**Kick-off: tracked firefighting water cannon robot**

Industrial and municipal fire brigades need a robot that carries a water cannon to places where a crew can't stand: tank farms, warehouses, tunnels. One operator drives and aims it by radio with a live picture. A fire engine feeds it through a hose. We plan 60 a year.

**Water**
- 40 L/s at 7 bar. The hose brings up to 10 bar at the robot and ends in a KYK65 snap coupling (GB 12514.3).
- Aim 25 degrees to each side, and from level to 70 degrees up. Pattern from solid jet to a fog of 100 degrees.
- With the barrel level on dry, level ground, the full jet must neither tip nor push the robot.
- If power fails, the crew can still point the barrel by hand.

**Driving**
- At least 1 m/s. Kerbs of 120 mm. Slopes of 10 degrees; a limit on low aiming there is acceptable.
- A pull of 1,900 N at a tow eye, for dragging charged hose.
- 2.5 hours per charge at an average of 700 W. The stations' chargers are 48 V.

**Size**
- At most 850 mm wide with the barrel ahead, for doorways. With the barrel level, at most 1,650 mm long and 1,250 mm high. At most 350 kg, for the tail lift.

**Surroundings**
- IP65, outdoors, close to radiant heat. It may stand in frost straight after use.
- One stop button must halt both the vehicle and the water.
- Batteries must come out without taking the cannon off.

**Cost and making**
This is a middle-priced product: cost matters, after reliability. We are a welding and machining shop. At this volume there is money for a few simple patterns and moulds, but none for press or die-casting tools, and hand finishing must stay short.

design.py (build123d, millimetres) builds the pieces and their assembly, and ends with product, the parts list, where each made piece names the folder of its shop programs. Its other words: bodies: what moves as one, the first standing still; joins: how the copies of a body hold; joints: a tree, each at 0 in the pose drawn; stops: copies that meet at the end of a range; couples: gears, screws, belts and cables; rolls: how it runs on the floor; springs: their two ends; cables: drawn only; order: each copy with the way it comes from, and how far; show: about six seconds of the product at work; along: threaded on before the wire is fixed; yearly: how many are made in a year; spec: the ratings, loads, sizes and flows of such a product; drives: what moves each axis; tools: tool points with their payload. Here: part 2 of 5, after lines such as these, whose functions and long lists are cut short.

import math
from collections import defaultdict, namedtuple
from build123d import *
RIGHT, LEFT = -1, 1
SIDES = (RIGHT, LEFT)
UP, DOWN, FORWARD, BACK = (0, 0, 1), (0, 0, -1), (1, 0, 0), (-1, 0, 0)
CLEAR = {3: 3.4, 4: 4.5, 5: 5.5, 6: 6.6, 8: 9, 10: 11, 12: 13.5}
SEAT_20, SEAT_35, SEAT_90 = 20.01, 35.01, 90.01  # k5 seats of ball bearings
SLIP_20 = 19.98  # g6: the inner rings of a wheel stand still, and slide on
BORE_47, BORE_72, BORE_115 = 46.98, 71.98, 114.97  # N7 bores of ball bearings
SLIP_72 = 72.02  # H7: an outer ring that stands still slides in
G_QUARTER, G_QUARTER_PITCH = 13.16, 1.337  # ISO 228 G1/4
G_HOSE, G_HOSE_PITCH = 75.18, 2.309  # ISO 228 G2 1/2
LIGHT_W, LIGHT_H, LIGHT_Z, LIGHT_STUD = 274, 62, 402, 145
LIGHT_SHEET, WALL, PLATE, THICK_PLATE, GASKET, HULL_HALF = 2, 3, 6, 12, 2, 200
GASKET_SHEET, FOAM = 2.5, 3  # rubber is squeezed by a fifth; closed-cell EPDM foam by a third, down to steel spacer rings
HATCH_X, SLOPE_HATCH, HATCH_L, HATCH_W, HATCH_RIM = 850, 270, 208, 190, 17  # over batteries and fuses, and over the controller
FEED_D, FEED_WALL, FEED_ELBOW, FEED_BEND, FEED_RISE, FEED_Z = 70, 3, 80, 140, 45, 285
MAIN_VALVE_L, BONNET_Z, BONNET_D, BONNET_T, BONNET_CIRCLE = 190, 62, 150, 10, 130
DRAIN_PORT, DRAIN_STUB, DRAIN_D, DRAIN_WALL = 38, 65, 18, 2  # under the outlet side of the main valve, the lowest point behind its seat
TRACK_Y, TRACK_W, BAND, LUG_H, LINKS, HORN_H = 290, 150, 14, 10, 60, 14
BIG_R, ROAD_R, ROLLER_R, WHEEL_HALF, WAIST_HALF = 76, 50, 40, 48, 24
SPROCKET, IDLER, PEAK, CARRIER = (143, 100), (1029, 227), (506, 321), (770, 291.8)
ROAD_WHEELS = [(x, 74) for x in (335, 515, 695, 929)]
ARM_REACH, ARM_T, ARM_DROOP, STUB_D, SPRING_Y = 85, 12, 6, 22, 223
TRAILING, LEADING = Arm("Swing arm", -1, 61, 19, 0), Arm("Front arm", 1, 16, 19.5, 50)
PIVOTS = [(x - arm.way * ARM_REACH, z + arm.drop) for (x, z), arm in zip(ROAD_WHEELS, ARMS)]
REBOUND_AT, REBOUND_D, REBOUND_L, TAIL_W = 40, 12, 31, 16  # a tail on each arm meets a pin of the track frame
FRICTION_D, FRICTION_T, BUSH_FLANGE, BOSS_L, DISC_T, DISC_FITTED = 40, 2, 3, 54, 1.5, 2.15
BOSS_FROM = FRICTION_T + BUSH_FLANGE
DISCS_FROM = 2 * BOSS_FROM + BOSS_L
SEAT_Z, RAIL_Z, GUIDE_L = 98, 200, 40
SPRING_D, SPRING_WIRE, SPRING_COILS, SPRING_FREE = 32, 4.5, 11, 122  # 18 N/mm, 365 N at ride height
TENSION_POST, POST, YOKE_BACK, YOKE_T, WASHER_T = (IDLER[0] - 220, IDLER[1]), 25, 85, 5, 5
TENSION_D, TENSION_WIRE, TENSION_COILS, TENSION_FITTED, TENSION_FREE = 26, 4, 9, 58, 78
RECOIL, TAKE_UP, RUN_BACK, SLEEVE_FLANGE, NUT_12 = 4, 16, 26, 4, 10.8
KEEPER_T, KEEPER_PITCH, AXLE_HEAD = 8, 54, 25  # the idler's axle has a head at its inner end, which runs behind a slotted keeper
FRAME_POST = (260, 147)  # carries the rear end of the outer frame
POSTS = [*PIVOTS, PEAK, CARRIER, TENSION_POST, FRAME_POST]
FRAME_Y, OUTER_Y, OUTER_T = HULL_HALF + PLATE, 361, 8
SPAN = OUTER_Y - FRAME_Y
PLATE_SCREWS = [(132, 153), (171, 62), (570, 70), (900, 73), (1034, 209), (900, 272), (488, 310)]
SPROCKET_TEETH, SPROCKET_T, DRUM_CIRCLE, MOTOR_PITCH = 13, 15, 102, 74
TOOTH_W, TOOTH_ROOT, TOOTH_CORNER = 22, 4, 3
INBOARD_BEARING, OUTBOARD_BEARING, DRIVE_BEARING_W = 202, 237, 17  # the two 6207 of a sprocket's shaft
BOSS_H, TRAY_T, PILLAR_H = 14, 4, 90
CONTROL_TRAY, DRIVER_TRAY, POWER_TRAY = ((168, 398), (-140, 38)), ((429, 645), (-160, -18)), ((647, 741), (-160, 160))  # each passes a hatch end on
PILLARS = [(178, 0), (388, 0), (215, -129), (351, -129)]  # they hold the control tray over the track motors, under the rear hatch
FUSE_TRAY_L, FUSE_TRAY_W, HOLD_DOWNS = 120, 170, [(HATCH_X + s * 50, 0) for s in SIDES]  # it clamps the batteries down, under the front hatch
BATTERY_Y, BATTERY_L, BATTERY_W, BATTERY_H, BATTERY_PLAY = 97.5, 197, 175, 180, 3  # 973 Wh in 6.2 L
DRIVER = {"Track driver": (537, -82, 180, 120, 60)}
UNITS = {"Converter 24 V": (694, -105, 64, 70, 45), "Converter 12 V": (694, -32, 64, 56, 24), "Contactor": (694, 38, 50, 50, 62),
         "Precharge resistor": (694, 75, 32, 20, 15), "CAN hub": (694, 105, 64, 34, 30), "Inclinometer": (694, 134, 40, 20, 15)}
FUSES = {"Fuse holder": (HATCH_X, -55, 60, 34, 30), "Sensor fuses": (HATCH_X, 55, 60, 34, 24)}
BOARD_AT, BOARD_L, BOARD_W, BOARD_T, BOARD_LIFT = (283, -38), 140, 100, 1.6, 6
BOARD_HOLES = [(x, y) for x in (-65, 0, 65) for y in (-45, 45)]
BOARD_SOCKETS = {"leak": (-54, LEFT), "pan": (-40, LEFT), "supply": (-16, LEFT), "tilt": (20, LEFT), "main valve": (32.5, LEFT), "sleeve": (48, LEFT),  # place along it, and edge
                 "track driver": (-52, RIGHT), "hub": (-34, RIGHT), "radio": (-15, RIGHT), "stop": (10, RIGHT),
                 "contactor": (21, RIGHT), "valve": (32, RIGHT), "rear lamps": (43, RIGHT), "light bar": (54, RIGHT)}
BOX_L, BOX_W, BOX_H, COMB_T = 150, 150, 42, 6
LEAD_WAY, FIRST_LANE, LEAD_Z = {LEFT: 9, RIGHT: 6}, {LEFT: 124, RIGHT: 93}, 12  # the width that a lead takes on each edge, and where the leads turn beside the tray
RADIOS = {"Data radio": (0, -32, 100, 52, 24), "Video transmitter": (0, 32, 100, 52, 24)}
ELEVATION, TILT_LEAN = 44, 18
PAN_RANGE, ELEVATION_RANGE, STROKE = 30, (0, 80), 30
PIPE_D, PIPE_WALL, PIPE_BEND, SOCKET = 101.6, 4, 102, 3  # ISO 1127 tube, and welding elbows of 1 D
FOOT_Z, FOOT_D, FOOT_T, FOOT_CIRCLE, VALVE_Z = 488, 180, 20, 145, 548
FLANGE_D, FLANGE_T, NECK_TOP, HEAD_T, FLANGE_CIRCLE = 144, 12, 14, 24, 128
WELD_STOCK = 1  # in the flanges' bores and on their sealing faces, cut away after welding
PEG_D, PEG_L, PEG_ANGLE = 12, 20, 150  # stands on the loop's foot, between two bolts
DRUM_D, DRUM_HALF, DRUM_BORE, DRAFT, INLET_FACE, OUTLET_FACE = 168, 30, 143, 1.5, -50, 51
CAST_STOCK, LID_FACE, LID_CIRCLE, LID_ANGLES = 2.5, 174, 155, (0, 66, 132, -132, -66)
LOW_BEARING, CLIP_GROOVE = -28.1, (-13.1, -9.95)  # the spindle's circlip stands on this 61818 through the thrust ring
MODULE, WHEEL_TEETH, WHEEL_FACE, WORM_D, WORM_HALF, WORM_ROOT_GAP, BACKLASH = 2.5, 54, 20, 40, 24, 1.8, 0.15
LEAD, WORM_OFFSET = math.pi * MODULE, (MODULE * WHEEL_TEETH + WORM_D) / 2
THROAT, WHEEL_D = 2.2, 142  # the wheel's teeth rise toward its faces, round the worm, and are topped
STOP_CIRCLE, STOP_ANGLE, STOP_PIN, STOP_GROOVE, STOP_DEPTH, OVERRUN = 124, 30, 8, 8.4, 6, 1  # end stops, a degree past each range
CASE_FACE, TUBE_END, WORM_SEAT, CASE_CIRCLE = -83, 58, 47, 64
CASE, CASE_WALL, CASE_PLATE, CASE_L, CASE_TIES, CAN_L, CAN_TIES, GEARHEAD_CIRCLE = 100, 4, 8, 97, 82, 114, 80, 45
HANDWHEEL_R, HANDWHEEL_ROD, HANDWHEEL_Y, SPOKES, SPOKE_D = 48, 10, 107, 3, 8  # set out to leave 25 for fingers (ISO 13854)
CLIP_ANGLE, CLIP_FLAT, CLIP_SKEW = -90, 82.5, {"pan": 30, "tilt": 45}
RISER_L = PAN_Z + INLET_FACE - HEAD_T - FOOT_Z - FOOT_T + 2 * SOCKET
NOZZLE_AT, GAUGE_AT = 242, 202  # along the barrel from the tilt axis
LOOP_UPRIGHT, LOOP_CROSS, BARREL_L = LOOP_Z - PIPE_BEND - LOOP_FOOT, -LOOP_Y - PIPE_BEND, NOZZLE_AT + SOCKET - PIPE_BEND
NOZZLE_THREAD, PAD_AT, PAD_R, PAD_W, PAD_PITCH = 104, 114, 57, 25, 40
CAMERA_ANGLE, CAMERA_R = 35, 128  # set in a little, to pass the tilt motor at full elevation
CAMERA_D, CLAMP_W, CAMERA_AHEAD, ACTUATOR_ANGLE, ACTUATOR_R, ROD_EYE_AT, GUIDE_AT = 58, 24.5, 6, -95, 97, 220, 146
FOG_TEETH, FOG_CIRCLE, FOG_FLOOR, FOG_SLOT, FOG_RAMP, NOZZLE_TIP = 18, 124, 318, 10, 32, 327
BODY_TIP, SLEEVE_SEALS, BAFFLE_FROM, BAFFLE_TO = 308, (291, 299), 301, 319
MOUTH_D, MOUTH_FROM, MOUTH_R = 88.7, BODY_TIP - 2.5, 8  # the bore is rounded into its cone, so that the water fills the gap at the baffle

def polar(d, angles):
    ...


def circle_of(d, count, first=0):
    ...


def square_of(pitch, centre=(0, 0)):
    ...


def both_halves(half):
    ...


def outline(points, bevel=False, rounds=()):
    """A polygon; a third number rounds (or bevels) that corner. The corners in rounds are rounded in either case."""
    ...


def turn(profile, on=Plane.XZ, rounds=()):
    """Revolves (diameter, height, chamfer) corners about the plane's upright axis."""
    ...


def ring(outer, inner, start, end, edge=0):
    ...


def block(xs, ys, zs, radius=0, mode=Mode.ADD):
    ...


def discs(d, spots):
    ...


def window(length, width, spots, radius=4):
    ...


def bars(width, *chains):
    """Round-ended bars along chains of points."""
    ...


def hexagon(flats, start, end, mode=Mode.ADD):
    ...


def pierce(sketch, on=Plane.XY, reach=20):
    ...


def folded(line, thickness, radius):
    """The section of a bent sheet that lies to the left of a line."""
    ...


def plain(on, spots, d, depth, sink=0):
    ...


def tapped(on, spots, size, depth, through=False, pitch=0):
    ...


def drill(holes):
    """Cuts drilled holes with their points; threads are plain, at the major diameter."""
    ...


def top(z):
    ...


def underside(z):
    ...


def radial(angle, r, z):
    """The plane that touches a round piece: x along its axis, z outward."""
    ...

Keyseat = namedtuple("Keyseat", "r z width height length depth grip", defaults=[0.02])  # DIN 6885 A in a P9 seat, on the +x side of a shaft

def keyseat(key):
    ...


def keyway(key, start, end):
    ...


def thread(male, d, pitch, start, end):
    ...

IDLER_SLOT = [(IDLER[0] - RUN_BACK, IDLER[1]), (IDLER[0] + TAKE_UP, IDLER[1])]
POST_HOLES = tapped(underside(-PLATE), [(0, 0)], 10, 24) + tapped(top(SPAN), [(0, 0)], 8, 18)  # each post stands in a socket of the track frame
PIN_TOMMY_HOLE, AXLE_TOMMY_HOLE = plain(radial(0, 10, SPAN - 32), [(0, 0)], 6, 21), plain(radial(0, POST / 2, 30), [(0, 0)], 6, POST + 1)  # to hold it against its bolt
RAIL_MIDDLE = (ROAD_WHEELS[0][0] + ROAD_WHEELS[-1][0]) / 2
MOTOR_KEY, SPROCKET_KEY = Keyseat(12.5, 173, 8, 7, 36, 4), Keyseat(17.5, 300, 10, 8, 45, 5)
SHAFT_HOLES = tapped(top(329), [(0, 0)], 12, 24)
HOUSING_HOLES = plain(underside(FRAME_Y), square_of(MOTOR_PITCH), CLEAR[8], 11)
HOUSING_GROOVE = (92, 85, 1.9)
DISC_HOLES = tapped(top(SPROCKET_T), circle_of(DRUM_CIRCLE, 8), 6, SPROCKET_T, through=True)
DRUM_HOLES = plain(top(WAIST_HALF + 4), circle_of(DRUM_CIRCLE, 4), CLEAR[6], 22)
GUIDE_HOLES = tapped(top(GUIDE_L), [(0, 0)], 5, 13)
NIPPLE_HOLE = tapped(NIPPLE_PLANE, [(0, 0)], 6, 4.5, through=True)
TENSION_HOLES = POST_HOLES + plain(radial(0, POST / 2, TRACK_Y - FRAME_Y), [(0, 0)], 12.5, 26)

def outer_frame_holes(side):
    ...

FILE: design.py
def outer_frame(side):
    """Ties the outer ends of the pins and axles, and carries the side plate"""
    s = PLATE_SCREWS
    with BuildPart() as frame:
        sketch = bars(20, [s[0], FRAME_POST, *PIVOTS, IDLER_SLOT[0]], [s[1], FRAME_POST, PEAK, PIVOTS[1], CARRIER, TENSION_POST],
                      [PIVOTS[2], TENSION_POST, IDLER_SLOT[0]], [PIVOTS[1], s[2]], [PIVOTS[3], s[3]], [(s[5][0], IDLER[1]), s[5]])
        sketch += bars(56, IDLER_SLOT) + discs(38, POSTS) + discs(24, s)  # the low lugs stay 3 above the track at the end of the wheels' travel
        extrude(sketch, OUTER_T)
        pierce(bars(14.3, IDLER_SLOT))
        drill(outer_frame_holes(side))
    return frame.part


def make_right_outer_frame():
    return outer_frame(RIGHT)


def make_left_outer_frame():
    return outer_frame(LEFT)


def make_spring_rail():
    half = ROAD_WHEELS[-1][0] - RAIL_MIDDLE + 18
    with BuildPart() as rail:
        block((-half, half), (FRAME_Y - SPRING_Y, SPRING_Y - FRAME_Y), (0, PLATE))
        pierce(discs(12.3, [(x - RAIL_MIDDLE, 0) for x, _ in ROAD_WHEELS]))
    return rail.part


def make_spring_guide():
    with BuildPart() as guide:
        turn([(0, -4), (12, -4, 0.5), (12, 0), (20, 0), (20, GUIDE_L, 2), (0, GUIDE_L)])
        drill(GUIDE_HOLES)
    return guide.part


def make_spring_seat():
    with BuildPart() as seat:
        turn([(0, -4), (SPRING_D, -4, 0.5), (SPRING_D, 0), (20, 0), (20, 12, 2), (0, 12)])
    return seat.part


def make_suspension_spring():
    with BuildPart() as spring:
        ring(SPRING_D, SPRING_D - 2 * SPRING_WIRE, 0, RAIL_Z - SEAT_Z)
    return spring.part


def arm_plate(arm, crown, belly):
    """The hub, the tail, and a web that runs along crown to the spring's shelf, round the wheel's axle and back to belly."""
    nose, heel = ARM_REACH + 20, -arm.drop - 21
    web = [*crown, (nose, shelf_of(arm)), (nose, heel, 12), (ARM_REACH - 12, heel, 12), belly]
    tail = arm.rebound + arm.way * (ARM_DROOP + math.degrees(math.asin((TAIL_W + REBOUND_D) / 2 / REBOUND_AT)))
    with BuildPart() as plate:
        extrude(discs(50, [(0, 0)]) + outline([(arm.way * x, *rest) for x, *rest in web]), ARM_T)
        extrude(bars(TAIL_W, [(0, 0), *polar(2 * REBOUND_AT, [tail])]), ARM_T)
        pierce(discs(32.3, [(0, 0)]) + discs(STUB_D + 0.3, [(arm.way * ARM_REACH, -arm.drop)]))
    return plate.part


def shelf_of(arm):
    return SEAT_Z - 4 - ROAD_WHEELS[0][1] - arm.drop


def make_swing_arm():
    return arm_plate(TRAILING, [(15, 13), (ARM_REACH - 24, shelf_of(TRAILING), 8)], (-13, -15))


def make_front_arm():
    return arm_plate(LEADING, [(10, 20), (ARM_REACH - 34, shelf_of(LEADING), 8)], (0, -22))


def make_rebound_pin():
    with BuildPart() as pin:
        ring(REBOUND_D, 0, 0, REBOUND_L)
    return pin.part


def make_pivot_boss():
    with BuildPart() as boss:
        ring(32, 24, BOSS_FROM, BOSS_FROM + BOSS_L, 0.5)
        drill(NIPPLE_HOLE)
    return boss.part


def make_pivot_bush():
    with BuildPart() as bush:  # pressed in, it keeps 0.1 of play on its pin
        turn([(20.12, -18, 0.3), (24.05, -18, 0.5), (24.05, 0), (FRICTION_D, 0), (FRICTION_D, BUSH_FLANGE, 0.3), (20.12, BUSH_FLANGE, 0.5)])
    return bush.part


def make_friction_washer():
    with BuildPart() as washer:
        ring(FRICTION_D, 20.3, 0, FRICTION_T)
    return washer.part


def make_pivot_pin():
    collar = DISCS_FROM + 2 * DISC_FITTED
    with BuildPart() as pin:
        turn([(0, -PLATE), (SLIP_20, -PLATE, 1), (SLIP_20, collar), (25, collar), (25, collar + 6), (20, collar + 12), (20, SPAN, 0.5), (0, SPAN)])
        drill(POST_HOLES + PIN_TOMMY_HOLE)
    return pin.part


def bearing_seat(start, half=WHEEL_HALF):
    """The corners of an axle under the two 6204 of a wheel, with the DIN 471 groove after them."""
    end = start + 2 * half + 0.2
    return [(SLIP_20, start), (SLIP_20, end), (19, end), (19, end + 1.3), (SLIP_20, end + 1.3)]


def make_wheel_axle():
    start, face = SPRING_Y - ARM_T / 2 - TRACK_Y, SPRING_Y + ARM_T / 2 - TRACK_Y
    with BuildPart() as axle:
        turn([(0, start), (STUB_D, start, 1), (STUB_D, face), (27, face), (27, -WHEEL_HALF), *bearing_seat(-WHEEL_HALF), (SLIP_20, WHEEL_HALF + 5, 1), (0, WHEEL_HALF + 5)])
    return axle.part


def make_roller_axle():
    shoulder = TRACK_Y - WHEEL_HALF - FRAME_Y
    with BuildPart() as axle:
        turn([(0, -PLATE), (POST, -PLATE, 1), (POST, shoulder), *bearing_seat(shoulder), (SLIP_20, SPAN, 1), (0, SPAN)])
        drill(POST_HOLES + AXLE_TOMMY_HOLE)
    return axle.part


def make_idler_axle():
    """Its shoulder and circlip hold the yoke, with the wheel in it; its neck runs in the keeper."""
    half = YOKE_HALF + YOKE_T
    shoulder = TRACK_Y - half - FRAME_Y
    with BuildPart() as axle:
        turn([(0, -5), (AXLE_HEAD, -5, 0.5), (AXLE_HEAD, -0.3), (14, -0.3), (14, KEEPER_T + 0.3), (AXLE_HEAD, KEEPER_T + 0.3), (AXLE_HEAD, shoulder),
              *bearing_seat(shoulder, half), (SLIP_20, SPAN - 0.5, 0.5), (14, SPAN - 0.5), (14, SPAN + 7, 0.5), (0, SPAN + 7)])
    return axle.part


def twin_wheel(tread, waist):
    """Two treads that straddle the track's horns, with a 6204 seat in each."""
    seat = WHEEL_HALF - 14
    half = [(waist, WAIST_HALF), (tread, WAIST_HALF), (tread, WHEEL_HALF, 1), (BORE_47, WHEEL_HALF, 0.5), (BORE_47, seat), (41, seat)]
    with BuildPart() as wheel:
        turn([*half, *[(p[0], -p[1], *p[2:]) for p in reversed(half)]])
    return wheel.part


def make_road_wheel():
    return twin_wheel(2 * ROAD_R - 12, 54)


def make_idler():
    return twin_wheel(2 * BIG_R, 64)


def make_top_roller():
    return twin_wheel(2 * ROLLER_R, 50)


def make_tyre():
    with BuildPart() as tyre:
        ring(2 * ROAD_R, 2 * ROAD_R - 12, 0, WHEEL_HALF - WAIST_HALF - 1)
    return tyre.part


def make_idler_spacer():
    with BuildPart() as spacer:
        ring(27, 20.5, 0, LIGHT_SHEET)
    return spacer.part


YOKE_W, YOKE_NOSE, YOKE_HALF = 35, 19, WHEEL_HALF + LIGHT_SHEET + 0.2
BRIDGE_HOLES = tapped(top(THICK_PLATE), [(0, 0)], 12, THICK_PLATE, through=True)
YOKE_HOLES = [hole for face, d in ((top(YOKE_HALF + YOKE_T), 20.5), (underside(-YOKE_HALF - YOKE_T), 20.5), (radial(180, YOKE_BACK + YOKE_T, 0), 12.5))
              for hole in plain(face, [(0, 0)], d, YOKE_T + 1)]


def make_idler_yoke():
    with BuildPart() as yoke:
        line = [(YOKE_NOSE, -YOKE_HALF), (-YOKE_BACK, -YOKE_HALF), (-YOKE_BACK, YOKE_HALF), (YOKE_NOSE, YOKE_HALF)]
        extrude(Plane.XZ * folded(line, YOKE_T, YOKE_T), YOKE_W / 2, both=True)
        drill(YOKE_HOLES)
    return yoke.part


def make_yoke_bridge():
    """Carries the tension bolt's thrust across the yoke's back"""
    with BuildPart() as bridge:
        extrude(window(2 * (YOKE_HALF - YOKE_T), YOKE_W, [(0, 0)], 2), THICK_PLATE)
        drill(BRIDGE_HOLES)
    return bridge.part


def make_tension_post():
    with BuildPart() as post:
        block((-POST / 2, POST / 2), (-POST / 2, POST / 2), (-PLATE, SPAN))
        drill(TENSION_HOLES)
    return post.part


def make_tension_spring():
    with BuildPart() as spring:
        ring(TENSION_D, TENSION_D - 2 * TENSION_WIRE, 0, TENSION_FITTED)
    return spring.part


def make_stop_sleeve():
    """Seats and guides the idler's spring, and ends its recoil"""
    back = TENSION_FITTED + SLEEVE_FLANGE
    with BuildPart() as sleeve:
        turn([(12.5, RECOIL), (17, RECOIL, 0.5), (17, TENSION_FITTED), (28, TENSION_FITTED), (28, back, 0.5), (12.5, back)])
    return sleeve.part


def make_bearing_housing():
    """Carries the lip seal and two 6207: the outboard one is pressed in, the inboard one slides. Heights are widths from the middle of the robot"""
    shoulder = OUTBOARD_BEARING + DRIVE_BEARING_W
    with BuildPart() as housing:
        turn([(SLIP_72, 193, 1), (81.95, 193, 0.5), (81.95, FRAME_Y), (122, FRAME_Y, 0.5), (122, FRAME_Y + 10, 0.5), (84, FRAME_Y + 10), (84, 268, 1), (62, 268, 1),
              (62, shoulder), (BORE_72, shoulder), (BORE_72, OUTBOARD_BEARING), (SLIP_72, OUTBOARD_BEARING - 1), (SLIP_72, 201.8), (75, 201.8), (75, 199.1), (SLIP_72, 199.1)])
        outer, inner, depth = HOUSING_GROOVE
        extrude(top(FRAME_Y) * (discs(outer, [(0, 0)]) - discs(inner, [(0, 0)])), depth, mode=Mode.SUBTRACT)
        drill(HOUSING_HOLES)
    return housing.part


def make_bearing_spacer():
    """Stands between the outer rings of the two 6207; it is 0.2 shorter than the shaft's collar, so that it never preloads them"""
    with BuildPart() as spacer:
        ring(71.7, 63, INBOARD_BEARING + DRIVE_BEARING_W + 0.2, OUTBOARD_BEARING, 0.5)
    return spacer.part


def make_drive_shaft():
    collar = INBOARD_BEARING + DRIVE_BEARING_W
    with BuildPart() as shaft:
        turn([(0, 152), (24.98, 152, 1), (24.98, 197), (SEAT_35, 197, 1), (SEAT_35, collar), (42, collar), (42, OUTBOARD_BEARING), (SEAT_35, OUTBOARD_BEARING),
              (SEAT_35, 255), (34.93, 257), (34.93, 329, 1), (0, 329)])
        keyseat(MOTOR_KEY)
        keyseat(SPROCKET_KEY)
        drill(SHAFT_HOLES)
    return shaft.part


def make_seal_sleeve():
    with BuildPart() as sleeve:
        turn([(35.05, 254, 0.8), (45, 254, 0.8), (45, 272, 0.5), (38.1, 272, 0.3), (38.1, 269.2), (35.05, 269.2)])  # with a recess for its O-ring
    return sleeve.part


def make_sprocket_hub():
    shoulder = TRACK_Y - SPROCKET_T / 2
    with BuildPart() as hub:
        turn([(35, 272, 0.5), (62, 272, 0.5), (62, shoulder), (55, shoulder), (55, 330, 1), (35, 330, 0.5)])
        keyway(SPROCKET_KEY, 272, 330)
    return hub.part


def make_sprocket():
    """Its teeth have parallel flanks and reach right through the band, so that the track doesn't climb them when it runs slack in reverse"""
    root, tip = BIG_R - TOOTH_ROOT, BIG_R + BAND
    tooth = [Vector(r, s * TOOTH_W / 2) for r, s in ((root, -1), (tip, -1), (tip, 1), (root, 1))]
    corners = [p.rotate(Axis.Z, 360 * k / SPROCKET_TEETH) for k in range(SPROCKET_TEETH) for p in tooth]
    with BuildPart() as sprocket:
        extrude(outline([(p.X, p.Y, TOOTH_CORNER) for p in corners]), SPROCKET_T)
        pierce(discs(55.3, [(0, 0)]))
        drill(DISC_HOLES)
    return sprocket.part


def make_sprocket_drum():
    """Carries the track beside the teeth"""
    with BuildPart() as drum:
        turn([(88, SPROCKET_T / 2, 0.5), (116, SPROCKET_T / 2, 0.5), (116, WAIST_HALF), (2 * BIG_R, WAIST_HALF, 1), (2 * BIG_R, WHEEL_HALF, 1),
              (2 * BIG_R - 10, WHEEL_HALF, 0.5), (2 * BIG_R - 10, WAIST_HALF + 4), (88, WAIST_HALF + 4)])
        drill(DRUM_HOLES)
    return drum.part


def make_end_washer():
    with BuildPart() as washer:
        ring(48, CLEAR[12], 0, WASHER_T)
    return washer.part


# ---------------------------------------------------------------- tray and controller
def ears(x, y, length, *_):
    return [(x + s * (length / 2 + 6), y) for s in SIDES]


BOX_FEET = [(s * (BOX_L / 2 + 13), y) for s in SIDES for y in (-28, 28)]
CONTROL_TRAY_HOLES = tapped(top(TRAY_T), [(BOARD_AT[0] + x, BOARD_AT[1] + y) for x, y in BOX_FEET], 4, TRAY_T, through=True)
DRIVER_TRAY_HOLES = tapped(top(TRAY_T), ears(*DRIVER["Track driver"]), 4, TRAY_T, through=True)
POWER_TRAY_HOLES = tapped(top(TRAY_T), [p for unit in UNITS.values() for p in ears(*unit)], 4, TRAY_T, through=True)
FUSE_TRAY_HOLES = tapped(top(PLATE), [p for unit in FUSES.values() for p in ears(*unit)], 4, PLATE, through=True)
RADIO_EARS = [p for unit in RADIOS.values() for p in ears(*unit)]


def tray_feet(span):
    (x0, x1), (y0, y1) = span
    return [(x, y) for x in (x0 + 12, x1 - 12) for y in (y0 + 9, y1 - 9)]


def make_control_tray():
    with BuildPart() as tray:
        block(*CONTROL_TRAY, (0, TRAY_T), 6)
        pierce(discs(7.5, PILLARS) + Pos(*BOARD_AT) * discs(4.2, BOARD_HOLES))
        drill(CONTROL_TRAY_HOLES)
    return tray.part


def make_driver_tray():
    with BuildPart() as tray:
        block(*DRIVER_TRAY, (0, TRAY_T), 6)
        pierce(discs(7.5, tray_feet(DRIVER_TRAY)))
        drill(DRIVER_TRAY_HOLES)
    return tray.part


def make_power_tray():
    with BuildPart() as tray:
        block(*POWER_TRAY, (0, TRAY_T), 6)
        pierce(discs(7.5, tray_feet(POWER_TRAY)))
        drill(POWER_TRAY_HOLES)
    return tray.part


def make_battery_kerb():
    with BuildPart() as kerb:
        extrude(window(BATTERY_L + 18, 2 * BATTERY_Y + BATTERY_W + 18, [(0, 0)], 10), PLATE)
        pierce(window(BATTERY_L + BATTERY_PLAY, 2 * BATTERY_Y + BATTERY_W + BATTERY_PLAY, [(0, 0)]))
    return kerb.part


def make_fuse_tray():
    with BuildPart() as tray:
        extrude(window(FUSE_TRAY_L, FUSE_TRAY_W, [(HATCH_X, 0)], 6), PLATE)
        pierce(discs(7.5, HOLD_DOWNS))
        drill(FUSE_TRAY_HOLES)
    return tray.part


def make_controller_cover():
    with BuildPart() as cover:
        extrude(Plane.XZ * folded(both_halves([(-BOX_L / 2 - 21, 0), (-BOX_L / 2, 0), (-BOX_L / 2, BOX_H)]), LIGHT_SHEET, 2), BOX_W / 2, both=True)
        pierce(discs(5, BOX_FEET), reach=3)
        pierce(discs(5.4, RADIO_EARS), top(BOX_H), 3)
    return cover.part


def cable_comb(side):
    """Closes one side of the controller's cover against spray, and lifts off the leads with it."""
    notches = [[(along, 0), (along, LEAD_Z)] for along, edge in BOARD_SOCKETS.values() if edge == side]
    with BuildPart() as comb:
        extrude(outline(both_halves([(BOX_L / 2, 0), (BOX_L / 2, BOX_H, 2)])), COMB_T)
        pierce(bars(LEAD_WAY[side], *notches))
    return comb.part


def make_right_cable_comb():
    return cable_comb(RIGHT)


def make_left_cable_comb():
    return cable_comb(LEFT)


def make_controller_board():
    with BuildPart() as board:
        block((-BOARD_L / 2, BOARD_L / 2), (-BOARD_W / 2, BOARD_W / 2), (0, BOARD_T))
        pierce(discs(3.2, BOARD_HOLES))
    return board.part


# ---------------------------------------------------------------- waterway
PIPE_BORE, FLANGE_BORE, SEAL_RECESS, SEAL_DEPTH = PIPE_D - 2 * PIPE_WALL, 94, 104, 2.3
FOOT_HOLES = plain(top(FOOT_T), circle_of(FOOT_CIRCLE, 6), CLEAR[12], FOOT_T + 1)
GAUGE_PORT, VALVE_PORT = radial(0, PIPE_D / 2, GAUGE_AT - PIPE_BEND), radial(180, PIPE_D / 2, VALVE_Z - FOOT_Z - FOOT_T + SOCKET)
BARREL_HOLES, RISER_HOLES = [plain(port, [(0, 0)], 14, 8) for port in (GAUGE_PORT, VALVE_PORT)]


def flange_holes(thickness):
    return plain(top(thickness), circle_of(FLANGE_CIRCLE, 6), CLEAR[8], thickness + WELD_STOCK + 1)


def make_foot_flange(stock=0):
    """Its bore, in which the feed spigot seals, is finished after welding."""
    bore = FLANGE_BORE - 2 * stock
    with BuildPart() as flange:  # bolt circle of DN65 PN16
        turn([(bore, 0, 1.5 + stock), (FOOT_D, 0, 1), (FOOT_D, FOOT_T, 1), (PIPE_D + 0.4, FOOT_T), (PIPE_D + 0.4, FOOT_T - SOCKET), (bore, FOOT_T - SOCKET)])
        drill(FOOT_HOLES)
    return flange.part


def swivel_flange(thickness, weld_d, weld_z, stock):
    """A welding flange with a neck or a socket at its back. It is welded on with stock; its face, bore and O-ring recess are cut afterwards."""
    bore = FLANGE_BORE - 2 * stock
    with BuildPart() as flange:
        turn([(bore, -stock), (FLANGE_D, -stock, 0.5 + stock), (FLANGE_D, thickness, 1), (weld_d, thickness), (weld_d, weld_z), (bore, weld_z)])
        if not stock:
            pierce(discs(SEAL_RECESS, [(0, 0)]), reach=SEAL_DEPTH)
        drill(flange_holes(thickness))
    return flange.part


def make_pipe_flange(stock=0):
    return swivel_flange(FLANGE_T, PIPE_D, NECK_TOP, stock)


def make_riser_flange(stock=0):
    return swivel_flange(HEAD_T, PIPE_D + 0.4, HEAD_T - SOCKET, stock)


def make_flange_peg():
    with BuildPart() as peg:
        ring(PEG_D, 0, 0, PEG_L)
    return peg.part


def straight_pipe(length, holes=()):
    with BuildPart() as pipe:
        ring(PIPE_D, PIPE_BORE, 0, length)
        if holes:
            drill(holes)
    return pipe.part


def make_riser():
    return straight_pipe(RISER_L, RISER_HOLES)


def make_loop_upright():
    return straight_pipe(LOOP_UPRIGHT)


def make_loop_crosspiece():
    return straight_pipe(LOOP_CROSS)


def make_barrel():
    return straight_pipe(BARREL_L, BARREL_HOLES)


# ---------------------------------------------------------------- swivel with worm drive, the same for pan and tilt
LID_SPOTS = polar(LID_CIRCLE, LID_ANGLES)
WORM_PLANE = Plane((-WORM_OFFSET, 0, 0), x_dir=FORWARD, z_dir=(0, 1, 0))
CASE_PLANE = Plane((-WORM_OFFSET, CASE_FACE, 0), x_dir=FORWARD, z_dir=(0, -1, 0))
DRUM_TOP_HOLES, DRUM_LOW_HOLES = [[hole._replace(depth=DRUM_HALF + 1) for hole in tapped(face, LID_SPOTS, 5, 13)]  # drilled through, tapped from both ends
                                  for face in (top(DRUM_HALF), underside(-DRUM_HALF))]
PAD_HOLES = tapped(CASE_PLANE, circle_of(CASE_CIRCLE, 4, 45), 5, 10.5)
GREASE_PLANE = Plane((-WORM_OFFSET - 28.5, -18, 0), x_dir=UP, z_dir=BACK)
GREASE_HOLE = tapped(GREASE_PLANE, [(0, 0)], 6, 5, through=True)
INLET_LID_HOLES = tapped(underside(INLET_FACE), circle_of(FLANGE_CIRCLE, 6, 30), 8, 15.5)
SPINDLE_HOLES = tapped(top(OUTLET_FACE), circle_of(FLANGE_CIRCLE, 6), 8, 10, through=True)
STOP_PIN_SPOT = polar(STOP_CIRCLE, [STOP_ANGLE])
STOP_PIN_HOLE = plain(top(OUTLET_FACE), STOP_PIN_SPOT, STOP_PIN - 0.02, 11)
STOP_ARCS = [(STOP_ANGLE - PAN_RANGE, STOP_ANGLE + PAN_RANGE), [STOP_ANGLE + 180 + ELEVATION - limit for limit in ELEVATION_RANGE[::-1]]]  # tilt's spindle is fitted half a turn round
WEEP_Z, WEEP_ANGLE = -39.25, -110
WEEP_HOLES = [hole for d, depth in ((6, 22), (3, 40)) for hole in plain(radial(WEEP_ANGLE, DRUM_D / 2 - 0.8, WEEP_Z), [(0, 0)], d, depth)]
LID_SEAT, LID_COUNTERBORE, LID_TOP = DRUM_HALF + 4.6, 9.5, 40
CLIP_SEAT = radial(CLIP_ANGLE, CLIP_FLAT, (DRUM_HALF + LID_TOP) / 2)
CLIP_HOLE = tapped(CLIP_SEAT, [(0, 0)], 5, 10.5)
WHEEL_KEY, WORM_KEY, GEARHEAD_KEY = Keyseat(45, 1.5, 6, 6, 22, 3), Keyseat(6, -162, 4, 4, 18, 2.5), Keyseat(6, -21, 4, 4, 18, 2.5)  # the wheel's key stands 0.5 higher than DIN, to spare the bronze
WORM_BORE_KEY = Keyseat(10, 0, 6, 6, 22, 3.5)
CROSS_PIN_Y, HUB_END = 68, HANDWHEEL_Y + 6
WORM_HOLES = plain(radial(0, 7, CROSS_PIN_Y), [(0, 0)], 4, 15)
HUB_HOLES = plain(radial(0, 13, CROSS_PIN_Y), [(0, 0)], 4, 27)
COUPLING_HOLES = tapped(radial(180, 13, WORM_KEY.z), [(0, 0)], 5, 8, through=True)

BASE_HOLES = plain(top(11), circle_of(CASE_CIRCLE, 4, 45) + square_of(CASE_TIES), CLEAR[5], 12)
MOTOR_PLATE_HOLES = (plain(top(8), square_of(CASE_TIES), CLEAR[5], 12) + plain(top(20), circle_of(GEARHEAD_CIRCLE, 4, 45), CLEAR[5], 9)
                     + tapped(top(20), circle_of(CAN_TIES, 2), 5, 14))
CAN_HOLES = tapped(radial(0, CASE / 2, 22), [(0, 0)], 16, 5, through=True, pitch=1.5)
CAP_H, NOTCH_W, NOTCH_FLOOR = 39, 15, 27
CAP_HOLES = plain(top(NOTCH_FLOOR), circle_of(CAN_TIES, 2), CLEAR[5], 32)
CASE_STEP = CASE - 2 * CASE_WALL - 0.4


def worm_housing_casting():
    """With stock on the faces that are machined; it parts in the plane of the worm."""
    half = DRUM_HALF + CAST_STOCK
    slim = DRUM_D - 2 * half * math.tan(math.radians(DRAFT))
    on_worm = Plane((-WORM_OFFSET, 0, 0))
    with BuildPart() as body:
        turn([(0, -half), (slim, -half), (DRUM_D, 0), (slim, half), (0, half)])
        turn([(0, CASE_FACE - 2 * CAST_STOCK), (80, CASE_FACE - CAST_STOCK), (80, -66), (57, -46), (57, TUBE_END), (0, TUBE_END + CAST_STOCK / 4)], on_worm)
        fillet(body.edges().filter_by(GeomType.BSPLINE), 3)
        turn([(50, TUBE_END - 11), (59.5, TUBE_END - 9), (59.5, TUBE_END - 2), (50, TUBE_END - 1)], on_worm)  # a bead round the seal
    return body.part


def make_worm_housing():
    with BuildPart() as housing:
        add(worm_housing_casting())
        for face, d in ((top(DRUM_HALF), LID_FACE), (underside(-DRUM_HALF), LID_FACE), (CASE_PLANE, 82)):
            extrude(face * discs(d, [(0, 0)]), 12, mode=Mode.SUBTRACT)
        Hole(DRUM_BORE / 2)
        extrude(CASE_PLANE * discs(BORE_47, [(0, 0)]), CASE_FACE - WORM_SEAT, mode=Mode.SUBTRACT)  # two 6204
        extrude(WORM_PLANE * discs(30, [(0, 0)]), TUBE_END + 1, mode=Mode.SUBTRACT)  # lip seal
        drill(DRUM_TOP_HOLES + DRUM_LOW_HOLES + PAD_HOLES + GREASE_HOLE)
    return housing.part


def lid_screw_holes(way):
    seat = top(LID_SEAT) if way > 0 else underside(-LID_SEAT)
    extrude(seat * discs(LID_COUNTERBORE, LID_SPOTS), 20, mode=Mode.SUBTRACT)
    pierce(discs(CLEAR[5], LID_SPOTS), seat, 6)


def make_inlet_lid():
    with BuildPart() as lid:  # 61818 seat and the bore in which the water seals run
        turn([(88, INLET_FACE - 5), (FLANGE_BORE - 0.1, INLET_FACE - 5, 0.5), (FLANGE_BORE - 0.1, INLET_FACE), (DRUM_D - 1.6, INLET_FACE, 0.5), (DRUM_D - 1.6, -DRUM_HALF),
              (DRUM_BORE - 0.06, -DRUM_HALF), (DRUM_BORE - 0.06, -24, 0.5), (126, -24), (126, -15, 0.5), (BORE_115, -15, 0.5), (BORE_115, LOW_BEARING), (108, LOW_BEARING), (108, -29.5), (88, -29.5, 1),
              (88, WEEP_Z + 1.75), (90, WEEP_Z + 0.75), (90, WEEP_Z - 0.75), (88, WEEP_Z - 1.75)])
        lid_screw_holes(-1)
        drill(INLET_LID_HOLES)
        drill(WEEP_HOLES)  # what passes the first seal runs out in plain view, short of the gears
    return lid.part


def stop_groove(start, end):
    with BuildSketch() as groove:
        SlotArc(Edge.make_circle(STOP_CIRCLE / 2, start_angle=start - OVERRUN, end_angle=end + OVERRUN), STOP_GROOVE)
    return groove.sketch


def make_outlet_lid():
    with BuildPart() as lid:  # its 61818 takes the thrust of the water
        turn([(BORE_115, 13, 0.5), (126, 13, 0.5), (126, 24), (DRUM_BORE - 0.06, 24, 0.5), (DRUM_BORE - 0.06, DRUM_HALF), (DRUM_D - 1.6, DRUM_HALF), (DRUM_D - 1.6, LID_TOP, 0.5),
              (96, LID_TOP, 1), (96, 27), (108, 27), (108, 26), (BORE_115, 26)])
        lid_screw_holes(1)
        for arc in STOP_ARCS:  # packed with grease; the spindle's pin ends its travel here, with 4 kN at peak torque
            extrude(top(LID_TOP) * stop_groove(*arc), STOP_DEPTH, dir=DOWN, mode=Mode.SUBTRACT)
        split(bisect_by=CLIP_SEAT, keep=Keep.BOTTOM)  # the seat of the cable clips
        drill(CLIP_HOLE)
    return lid.part


def make_spindle():
    low, high = CLIP_GROOVE
    with BuildPart() as spindle:
        seals = [p for z in (-45, -37.5) for p in ((87.8, z), (83.1, z), (83.1, z + 4), (87.8, z + 4))]
        turn([(76, -49, 2), (87.8, -49, 1), *seals, (87.8, -29), (SEAT_90, -29, 0.5), (SEAT_90, low), (86.5, low), (86.5, high), (SEAT_90, high), (SEAT_90, 26),
              (95.8, 26), (95.8, 32), (91.1, 32), (91.1, 36), (95.8, 36), (95.8, 41), (FLANGE_D, 41, 0.5), (FLANGE_D, OUTLET_FACE, 0.5),
              (FLANGE_BORE - 0.1, OUTLET_FACE), (FLANGE_BORE - 0.1, OUTLET_FACE + 5, 0.5), (88, OUTLET_FACE + 5), (76, 30)])
        keyseat(WHEEL_KEY)
        drill(SPINDLE_HOLES + STOP_PIN_HOLE)
    return spindle.part


def make_thrust_ring():
    """Leads the dry monitor's weight from the spindle's circlip into the inner ring of the lower 61818; picked to leave 0.1 of end play"""
    with BuildPart() as spacer:
        ring(97, 90.3, 0, LIGHT_SHEET)
    return spacer.part


def make_worm_shaft():
    with BuildPart() as shaft:
        turn([(0, -174), (11.97, -174, 0.5), (11.97, -149), (19, -149, 0.5), (19, -82), (SEAT_20, -81), (SEAT_20, -66), (26, -66), (26, -WORM_HALF),
              (SEAT_20, -WORM_HALF), (SEAT_20, 60, 1), (13.96, 60), (13.96, HUB_END, 0.5), (0, HUB_END)])
        keyseat(WORM_KEY)
        keyseat(WORM_BORE_KEY)
        drill(WORM_HOLES)
    return shaft.part


def make_shaft_coupling():
    with BuildPart() as coupling:
        ring(26, 12, -195, -149, 0.5)
        keyway(WORM_KEY, -195, -149)
        drill(COUPLING_HOLES)
    return coupling.part


def make_case_base():
    with BuildPart() as base:
        extrude(window(CASE, CASE, [(0, 0)], 2), CASE_PLATE)
        extrude(window(CASE_STEP, CASE_STEP, [(0, 0)], 3), 11)
        ring(46.95, 0, -2.8, 0)  # pilot; it holds the worm's bearing in
        pierce(discs(41, [(0, 0)]))
        drill(BASE_HOLES)
    return base.part


def make_gear_case():
    with BuildPart() as case:
        with BuildSketch():
            RectangleRounded(CASE, CASE, 2)
            Rectangle(CASE - 2 * CASE_WALL, CASE - 2 * CASE_WALL, mode=Mode.SUBTRACT)
        extrude(amount=CASE_L)
    return case.part


def make_motor_plate():
    with BuildPart() as plate:
        extrude(window(CASE, CASE, [(0, 0)], 2), CASE_PLATE)
        extrude(window(CASE_STEP, CASE_STEP, [(0, 0)], 3), -3)
        turn([(0, 8), (CASE - 1, 8), (CASE - 1, 16), (CASE_STEP, 16), (CASE_STEP, 20), (0, 20)])
        pierce(discs(64, [(0, 0)]), reach=12)
        Hole(16)
        drill(MOTOR_PLATE_HOLES)
    return plate.part


def make_can_gasket():
    with BuildPart() as gasket:
        ring(CASE + 1, CASE - 2 * CASE_WALL, 0, GASKET_SHEET)
    return gasket.part


def make_motor_can():
    with BuildPart() as can:
        ring(CASE, CASE - 2 * CASE_WALL, 0, CAN_L)
        drill(CAN_HOLES)
    return can.part


def make_motor_cap():
    with BuildPart() as cap:
        turn([(62, -4, 0.5), (CASE_STEP, -4, 0.5), (CASE_STEP, 0), (108, 0, 0.5), (108, CAP_H, 1.5), (36, CAP_H, 0.3), (36, 33), (62, 33)])
        notches = bars(NOTCH_W, *[[(s * CAN_TIES / 2, 0), (s * CAN_TIES, 0)] for s in SIDES])
        extrude(top(NOTCH_FLOOR) * notches, CAP_H, mode=Mode.SUBTRACT)
        drill(CAP_HOLES)
    return cap.part


def make_cap_plug():
    with BuildPart() as plug:
        ring(36.08, 0, 33.5, CAP_H + 3, 0.5)
    return plug.part


def make_handwheel_hub():
    with BuildPart() as hub:
        ring(26, 14, 60, HUB_END, 0.5)
        drill(HUB_HOLES)
    return hub.part


SPOKE_L = HANDWHEEL_R - HANDWHEEL_ROD / 2 - 13.1


def make_handwheel_spoke():
    with BuildPart() as spoke:
        ring(SPOKE_D, 0, 0, SPOKE_L)
    return spoke.part


def make_half_rim():
    with BuildPart() as rim:
        revolve(Plane.XZ * discs(HANDWHEEL_ROD, [(HANDWHEEL_R, 0)]), Axis.Z, 180)
    return rim.part


# ---------------------------------------------------------------- nozzle
PAD_SPOTS = [(0, s * PAD_PITCH / 2) for s in SIDES]
BODY_HOLES = tapped(radial(ACTUATOR_ANGLE, PAD_R, PAD_AT), PAD_SPOTS, 6, 11.5) + tapped(radial(CAMERA_ANGLE, PAD_R, PAD_AT), [(0, 0)], 6, 9.5)
CLAMP_SEAT = PAD_R + 32
GUIDE_SLOT = Keyseat(63, GUIDE_AT + STROKE / 2, 6.2, 0, STROKE + 6.2, 3, grip=0)
ROD_SEAT_R, ROD_SEAT_D = 76, 20
FOG_WAY = Vector(math.cos(math.radians(FOG_RAMP)), 0, math.sin(math.radians(FOG_RAMP)))
FOG_START, FOG_RUN = Vector((FOG_CIRCLE - FOG_SLOT) / 2, 0, FOG_FLOOR + 0.5) - FOG_WAY * 3, 21
SLEEVE_HOLES = tapped(radial(0, 71, GUIDE_AT), [(0, 0)], 6, 8, through=True) + tapped(radial(ACTUATOR_ANGLE, ROD_SEAT_R, ROD_EYE_AT), [(0, 0)], 8, 13, through=True)
SLEEVE_HOLES += plain(radial(180, 71, 192), [(0, 0)], 5, 9)  # drains and vents the room between sleeve and body
BAFFLE_HOLES = plain(top(BAFFLE_TO), circle_of(50, 2), 5, 5)
LOCK_RING_HOLES = [h for a in (-60, -150) for h in plain(radial(a, 60, 46), [(0, 0)], 6, 4)]
CLAMP_HOLES = tapped(Plane((CAMERA_R, -CAMERA_D / 2 - 6, 0), z_dir=(0, -1, 0)), [(0, 0)], 5, 6, through=True)
CLAMP_SCREW_HOLE = plain(radial(180, -PAD_R, 0), [(0, 0)], CLEAR[6], CLAMP_SEAT - PAD_R + 1)
VANE_FROM, VANE_TO, VANES = 109, 124, 4


def make_barrel_collar():
    with BuildPart() as collar:
        turn([(PIPE_D + 0.4, 0), (116, 0, 1), (116, 30, 1), (101, 30), (101, 35), (NOZZLE_THREAD, 35), (NOZZLE_THREAD, 84, 1.5), (99.9, 84), (99.9, 94), (95.3, 94), (95.3, 98),
              (99.9, 98), (99.9, 103, 1), (86, 103, 0.5), (86, 99), (FLANGE_BORE, 70), (FLANGE_BORE, SOCKET), (PIPE_D + 0.4, SOCKET)])
    return collar.part


def make_lock_ring():
    with BuildPart() as lock:
        ring(120, NOZZLE_THREAD, 33, 60, 1)
        drill(LOCK_RING_HOLES)  # for a hook spanner
    return lock.part


def make_nozzle_body():
    with BuildPart() as body:
        seals = [p for z in SLEEVE_SEALS for p in ((103.8, z), (99.1, z), (99.1, z + 4), (103.8, z + 4))]
        turn([(NOZZLE_THREAD, 60, 1), (125.8, 60, 1), (125.8, 185, 1), (103.8, 185), *seals, (103.8, BODY_TIP, 1), (MOUTH_D, BODY_TIP), (80, MOUTH_FROM), (80, VANE_TO), (84, VANE_TO),
              (84, 104, 0.5), (100, 104), (100, 92.8), (102, 90), (105, 90), (105, 85), (NOZZLE_THREAD, 85)],  # a lead-in of 20 degrees for the collar's O-ring
             rounds=[(80, MOUTH_FROM, MOUTH_R)])
        for angle in (CAMERA_ANGLE, ACTUATOR_ANGLE):
            extrude(radial(angle, PAD_R, PAD_AT) * window(PAD_W, 80, [(0, 0)]), 10, mode=Mode.SUBTRACT)
        keyseat(GUIDE_SLOT)
        drill(BODY_HOLES)
    return body.part


def make_pattern_sleeve():
    """Fixed fog teeth stand up from the end of its cone: half the water runs on between them, and half is broken up and fills the cone"""
    with BuildPart() as gap:
        extrude(top(FOG_START.Z) * bars(FOG_SLOT, [(FOG_START.X - FOG_RUN, 0), (FOG_START.X, 0)]), FOG_RUN, dir=FOG_WAY)
    with BuildPart() as sleeve:
        turn([(126, 137, 1), (142, 137, 1), (142, 207), (154, 207, 1), (154, 232), (166, 232, 1), (166, NOZZLE_TIP, 1), (FOG_CIRCLE, NOZZLE_TIP), (FOG_CIRCLE, FOG_FLOOR),
              (104, BODY_TIP + 4), (104, 237, 1.5), (126, 237)])
        add([Rot(0, 0, 360 * k / FOG_TEETH) * gap.part for k in range(FOG_TEETH)], mode=Mode.SUBTRACT)
        extrude(radial(ACTUATOR_ANGLE, ROD_SEAT_R, ROD_EYE_AT) * discs(ROD_SEAT_D, [(0, 0)]), 5, mode=Mode.SUBTRACT)
        drill(SLEEVE_HOLES)
    return sleeve.part


def vane_windows():
    with BuildSketch() as windows:
        Circle(38)
        Circle(12, mode=Mode.SUBTRACT)
        with PolarLocations(25, VANES):
            Rectangle(40, 5, mode=Mode.SUBTRACT)
        fillet(windows.vertices(), 4.5)
    return windows.sketch


def make_vane_ring():
    with BuildPart() as vanes:
        ring(84.09, 12, VANE_FROM, VANE_TO, 0.5)
        pierce(vane_windows(), top(VANE_FROM))
    return vanes.part


def make_nozzle_stem():
    with BuildPart() as stem:
        turn([(0, 95), (12, 95, 1), (12, 112), (11.9, 112), (11.9, VANE_TO), (18, VANE_TO),
              (18, BAFFLE_FROM), (9.5, BAFFLE_FROM), (9.5, BAFFLE_FROM + 3), (12, BAFFLE_FROM + 3), (12, BAFFLE_TO, 1), (0, BAFFLE_TO)])
    return stem.part


def make_baffle():
    """The gap of 4.2 round it passes 40 L/s at 0.7 MPa, as a cone of 120 degrees that the sleeve gathers to a jet; set with thread lock"""
    with BuildPart() as baffle:
        turn([(12, BAFFLE_FROM, 0.5), (47.7, BAFFLE_FROM), (90, BAFFLE_FROM + 12.2), (90, BAFFLE_TO, 1), (12, BAFFLE_TO, 0.5)])
        drill(BAFFLE_HOLES)  # for a pin spanner
    return baffle.part


def clamp_outline():
    with BuildSketch() as sketch:
        add(discs(CAMERA_D + 12, [(CAMERA_R, 0)]))
        add(outline([(x, y) for y, x in both_halves([(14, PAD_R), (14, CAMERA_R)])]))
        fillet([v for v in sketch.vertices() if abs(abs(v.Y) - 14) < 0.01 and v.X > PAD_R + 1], 9)
    return sketch.sketch


def make_camera_clamp():
    with BuildPart() as clamp:
        extrude(clamp_outline(), CLAMP_W / 2, both=True)
        pierce(discs(CAMERA_D + 0.1, [(CAMERA_R, 0)]))
        extrude(radial(0, CLAMP_SEAT, 0) * discs(11, [(0, 0)]), CAMERA_R, mode=Mode.SUBTRACT)  # for the screw and its driver
        drill(CLAMP_HOLES + CLAMP_SCREW_HOLE)
    return clamp.part


def make_rod_spacer():
    with BuildPart() as spacer:
        ring(18, CLEAR[8], 0, ACTUATOR_R - 7 - ROD_SEAT_R, 0.3)
    return spacer.part


# ---------------------------------------------------------------- bought units
GEARBOX_HOLES = tapped(top(0), square_of(MOTOR_PITCH), 8, 14)
GEARHEAD_HOLES = tapped(underside(0), circle_of(GEARHEAD_CIRCLE, 4, 45), 5, 10)
SPRAY_PORTS = [Plane((0, 14 * s, 14), x_dir=FORWARD, z_dir=(0, s, 0)) for s in SIDES]
VALVE_HOLES = [hole for port in SPRAY_PORTS for hole in tapped(port, [(0, 0)], G_QUARTER, 11, pitch=G_QUARTER_PITCH)]
PORT_THREAD = thread(True, G_QUARTER, G_QUARTER_PITCH, 0, -12)
BONNET_SPOTS = circle_of(BONNET_CIRCLE, 6)
BONNET_HOLES = tapped(top(BONNET_Z), BONNET_SPOTS, 8, 12)
SOLENOID = Plane((0, 52, BONNET_Z + 48), x_dir=FORWARD, z_dir=(0, 1, 0))


def make_track_motor():
    """Flange on z = 0, planetary stages and bevel head below it, motor and brake along +x."""
    with BuildPart() as motor:
        block((-46, 46), (-46, 46), (-14, 0), 5)
        ring(80, 0, -165, -14)
        block((0, 58), (-40, 40), (-165, -85))
        extrude(Plane.YZ.offset(58) * window(80, 80, [(0, -125)], 10), 165)
        extrude(Plane.YZ.offset(223) * discs(74, [(0, -125)]), 50)
        pierce(discs(82, [(0, 0)]), reach=3.5)
        pierce(discs(40.2, [(0, 0)]), reach=50)
        drill(GEARBOX_HOLES)
    return motor.part


def make_track_motor_output():
    with BuildPart() as output:
        ring(40, 25, -50, -3.5, 0.5)
        keyway(MOTOR_KEY, -50, 0)
    return output.part


def make_monitor_motor():
    with BuildPart() as motor:
        turn([(12.2, -3), (31.95, -3), (31.95, 0), (56, 0), (56, 45), (60, 45), (60, 128, 2), (44, 128), (44, 144, 1), (0, 144), (0, 10), (18.2, 10), (18.2, 4), (12.2, 4)])
        drill(GEARHEAD_HOLES)
    return motor.part


def make_monitor_motor_shaft():
    with BuildPart() as shaft:
        turn([(0, -32), (11.97, -32, 0.5), (11.97, 4), (18, 4), (18, 10), (0, 10)])
        keyseat(GEARHEAD_KEY)
    return shaft.part


def wheel_section(shift):
    """Involute teeth of 20 degrees with that profile shift, the first one on +x."""
    pitch_r = MODULE * WHEEL_TEETH / 2
    base_r, radii = pitch_r * math.cos(math.radians(20)), [pitch_r + shift + k * MODULE for k in (-1.25, -0.25, 1)]

    def involute(r):
        return math.tan(math.acos(base_r / r)) - math.acos(base_r / r)

    def flank(tooth, hand):
        half = (LEAD / 2 - BACKLASH + 2 * shift * math.tan(math.radians(20))) / (2 * pitch_r) + involute(pitch_r)
        return [polar(2 * r, [360 * tooth / WHEEL_TEETH + hand * math.degrees(half - involute(r))])[0] for r in radii]

    edges = []
    for k in range(WHEEL_TEETH):
        rising, falling = flank(k, -1), flank(k, 1)
        edges += [Edge.make_three_point_arc(*rising), Edge.make_line(rising[2], falling[2]),
                  Edge.make_three_point_arc(*falling[::-1]), Edge.make_line(falling[0], flank(k + 1, -1)[0])]
    return Face(Wire(edges))


def make_worm_wheel():
    """Throated, so that it bears on the worm along lines: some 250 MPa at 180 N m."""
    half, twist = WHEEL_FACE / 2, math.degrees(WHEEL_FACE / WORM_D / WHEEL_TEETH)
    with BuildPart() as wheel:
        loft([Pos(0, 0, s * half) * Rot(0, 0, s * twist) * wheel_section(THROAT * abs(s)) for s in (-1, 0, 1)])
        Cylinder(WHEEL_D / 2, 2 * WHEEL_FACE, mode=Mode.INTERSECT)
        Hole(55)
        turn([(90.1, -half, 0.5), (120, -half), (120, half), (100, half), (100, 13, 1.5), (90.1, 13, 0.5)])
        keyway(WHEEL_KEY, -half, 13)
    return wheel.part


def make_worm():
    tip, root, depth, hub_end = WORM_D + 2 * MODULE, WORM_D / 2 - 1.25 * MODULE, 2.5 * MODULE, WORM_SEAT - 14
    wide = WORM_ROOT_GAP / 2 + depth * math.tan(math.radians(20))
    with BuildPart() as groove:
        with BuildLine():
            Helix(LEAD, LEAD, root)
        sweep(Plane.XZ * outline([(root, -WORM_ROOT_GAP / 2), (root + depth, -wide), (root + depth, wide), (root, WORM_ROOT_GAP / 2)]), is_frenet=True)
    with BuildPart() as worm:
        turn([(20.03, -WORM_HALF, 0.5), (tip, -WORM_HALF, 2), (tip, WORM_HALF, 2), (32, WORM_HALF), (32, hub_end, 2), (20.03, hub_end, 0.5)])
        for k in range(-4, 4):
            add(Pos(0, 0, k * LEAD) * groove.part, mode=Mode.SUBTRACT)
        keyway(WORM_BORE_KEY, -WORM_HALF, hub_end)
    return worm.part


def welding_elbow(d, wall, radius, angle):
    """Starts along +z and bends toward +x."""
    with BuildPart() as elbow:
        revolve(discs(d, [(0, 0)]) - discs(d - 2 * wall, [(0, 0)]), Axis((radius, 0, 0), (0, 1, 0)), angle)
    return elbow.part


def make_hose_coupling():
    """Snap coupling GB 12514.3 KYK65 (Machino 65A) on G2 1/2: the hose's spigot slides into a lip seal, and three sprung claws drop in behind its shoulder."""
    with BuildPart() as claw:
        revolve(Plane.XZ * outline([(35, 50), (32, 50), (32, 52), (35, 60)]), Axis.Z, 50)
    with BuildPart() as coupling:
        turn([(56, -16, 2), (G_HOSE, -16, 1.5), (G_HOSE, 0), (83, 0), (83, 8, 1), (78, 8), (78, 18), (82, 18), (82, 22), (78, 22), (78, 45), (100, 45), (100, 65, 1),
              (69, 65, 1), (69, 36), (67.5, 33), (67.5, 28), (69, 28), (69, 24), (56, 24)])
        add([Rot(0, 0, 120 * k) * claw.part for k in range(3)])
        drill([hole for angle in (120, 180) for hole in plain(radial(angle, 50, 55), [(0, 0)], 6, 5)])  # for a hook spanner
    return coupling.part


def make_main_valve_body():
    """The water runs along x; its seat is left undrawn"""
    half, along, flange = MAIN_VALVE_L / 2, Plane((0, 0, 0), x_dir=UP, z_dir=(0, 1, 0)), BONNET_Z - 12
    with BuildPart() as body:
        turn([(0, -half), (FEED_D, -half), (FEED_D, -75), (110, -50), (110, 50), (FEED_D, 75), (FEED_D, half), (0, half)], along)
        turn([(0, 0), (80, 0), (80, flange), (BONNET_D, flange), (BONNET_D, BONNET_Z), (0, BONNET_Z)])
        extrude(discs(DRAIN_D, [(DRAIN_PORT, 0)]), -DRAIN_STUB)
        extrude(discs(DRAIN_D - 2 * DRAIN_WALL, [(DRAIN_PORT, 0)]), -DRAIN_STUB, mode=Mode.SUBTRACT)
        with BuildPart(mode=Mode.SUBTRACT):
            bore = FEED_D - 2 * FEED_WALL
            turn([(0, -half), (bore, -half), (bore, -72), (100, -48), (100, 48), (bore, 72), (bore, half), (0, half)], along)
        pierce(discs(8, BONNET_SPOTS), top(BONNET_Z), 12)
    return body.part


def make_main_valve_head():
    """Bonnet and diaphragm, with the reducing pilot and the solenoid on top; it goes on once the hull is coated."""
    with BuildPart() as head:
        turn([(0, BONNET_Z), (BONNET_D, BONNET_Z), (BONNET_D, BONNET_Z + BONNET_T, 1), (106, BONNET_Z + BONNET_T), (84, BONNET_Z + 30), (0, BONNET_Z + 30)])
        block((-18, 18), (-45, 16), (BONNET_Z + 30, BONNET_Z + 66), 3)
        extrude(SOLENOID * discs(30, [(0, 0)]), -36)
        pierce(discs(CLEAR[8], BONNET_SPOTS), top(BONNET_Z))
    return head.part


def make_floor_drain():
    """Its flap lets water out of the hull and none in."""
    with BuildPart() as drain:
        turn([(0, -2), (14, -2), (14, -7), (22, -7), (22, 0), (34, 0), (30, 2), (16, 2), (16, -1), (0, -1)])
    return drain.part


def make_drain_valve():
    """A spring holds its ball open until the water's pressure seats it; drawn shut."""
    with BuildPart() as valve:
        ring(G_QUARTER, 0, -12, 0)
        hexagon(19, 0, 16)
        pierce(discs(6, [(0, 0)]), top(16), 8)
    return valve.part


def make_leak_probe():
    """Hangs beside a floor boss, with its two electrodes 1 above the floor."""
    with BuildPart() as probe:
        block((-9, 20), (-8, 8), (0, TRAY_T), 3)
        block((14, 32), (-12, 12), (-6, 16), 3)
        extrude(top(1 - BOSS_H) * discs(3, [(23, s * 5) for s in SIDES]), BOSS_H)
        pierce(discs(CLEAR[6], [(0, 0)]))
    return probe.part


def make_sleeve_actuator():
    with BuildPart() as case:
        block((PAD_R, PAD_R + 6), (-26, 26), (PAD_AT - 12, PAD_AT + 12))
        block((PAD_R + 6, ACTUATOR_R), (-12, 12), (PAD_AT - 12, PAD_AT + 12))
        block((ACTUATOR_R - 14, ACTUATOR_R + 14), (-14, 14), (70, 200), 5)
        block((ACTUATOR_R - 21, ACTUATOR_R + 23), (-20, 58), (44, 78), 4)
        extrude(top(78) * discs(34, [(ACTUATOR_R, 38)]), 28)
        extrude(top(130) * discs(14.2, [(ACTUATOR_R, 0)]), 70, mode=Mode.SUBTRACT)
        pierce(discs(CLEAR[6], PAD_SPOTS), radial(0, PAD_R, PAD_AT), 7)
    return case.part


def make_sleeve_actuator_rod():
    with BuildPart() as rod:
        extrude(top(130) * discs(14, [(ACTUATOR_R, 0)]), 82)
        block((ACTUATOR_R - 7, ACTUATOR_R + 7), (-9, 9), (ROD_EYE_AT - 9, ROD_EYE_AT + 9))
        pierce(discs(8.2, [(0, 0)]), radial(0, ACTUATOR_R, ROD_EYE_AT))
    return rod.part


def make_camera():
    with BuildPart() as camera:
        turn([(0, -50), (16, -50), (16, -46), (30, -46, 1), (30, -44), (40, -44), (46, -40), (CAMERA_D, -40, 3), (CAMERA_D, 69, 1.5), (44, 69), (44, 66), (0, 66)])
        extrude(top(-40) * (discs(CAMERA_D + 8, [(0, 0)]) - outline(circle_of(CAMERA_D + 1, 8))), 18, mode=Mode.SUBTRACT)  # spanner flats of its rear cap
    return camera.part


def make_pressure_gauge():
    with BuildPart() as gauge:
        ring(G_QUARTER, 0, -12, 0)
        hexagon(19, 0, 18)
        turn([(0, -12), (57, -12), (57, -14), (63, -14, 1), (63, -2), (60, -2), (60, 13, 2), (0, 13)], Plane((0, 0, 47), x_dir=(0, -1, 0), z_dir=UP))
    return gauge.part


def make_pressure_transmitter():
    with BuildPart() as transmitter:
        ring(G_QUARTER, 0, -12, 0)
        hexagon(22, 0, 10)
        ring(20, 0, 10, 56, 1)
    return transmitter.part


def make_cooling_valve():
    with BuildPart() as valve:
        ring(G_QUARTER, 0, -12, 0)
        block((-14, 14), (-14, 14), (0, 28), 3)
        ring(30, 0, 28, 64, 2)
        drill(VALVE_HOLES)
    return valve.part


def make_spray_nozzle():
    """Throws a mist over one half of the cover and the monitor; its spiral is drawn as steps"""
    with BuildPart() as nozzle:
        turn([(0, -10), (G_QUARTER, -10), (G_QUARTER, 12), (7, 12), (11, 18), (5, 18), (8, 24), (3, 24), (5, 28), (0, 28)])
        hexagon(19, 0, 7)
    return nozzle.part


def make_light_bar():
    cells = [((k - 1.5) * 67, 0) for k in range(4)]
    with BuildPart() as bar:
        extrude(top(-30) * window(LIGHT_W, LIGHT_H, [(0, 0)]), 33)
        block((-LIGHT_STUD - 5, LIGHT_STUD + 5), (-8, 8), (-3, 0))
        pierce(discs(CLEAR[4], [(s * LIGHT_STUD, 0) for s in SIDES]))
        pierce(window(60, 56, cells, 16), top(3), 1.5)
        lenses = [(x + 13 * i, 13 * k) for x, _ in cells for i in (-1.5, -0.5, 0.5, 1.5) for k in (-1.5, -0.5, 0.5, 1.5) if abs(i * k) < 2]
        pierce(discs(8, lenses), top(3), 4)
    return bar.part


def make_rear_lamp():
    with BuildPart() as lamp:
        turn([(0, -12), (16, -12), (16, 0), (72, 0), (72, 20, 2), (62, 20), (62, 19), (0, 19)])
        pierce(discs(12, [(0, 0), *circle_of(38, 6)]), top(19), 1.5)
        pierce(discs(5, circle_of(74, 24)), reach=21)  # ribs round the rim
    return lamp.part


def make_ranger():
    with BuildPart() as ranger:
        turn([(0, -20), (12, -20), (12, 0), (17, 0), (17, 6, 1), (0, 6)])
    return ranger.part
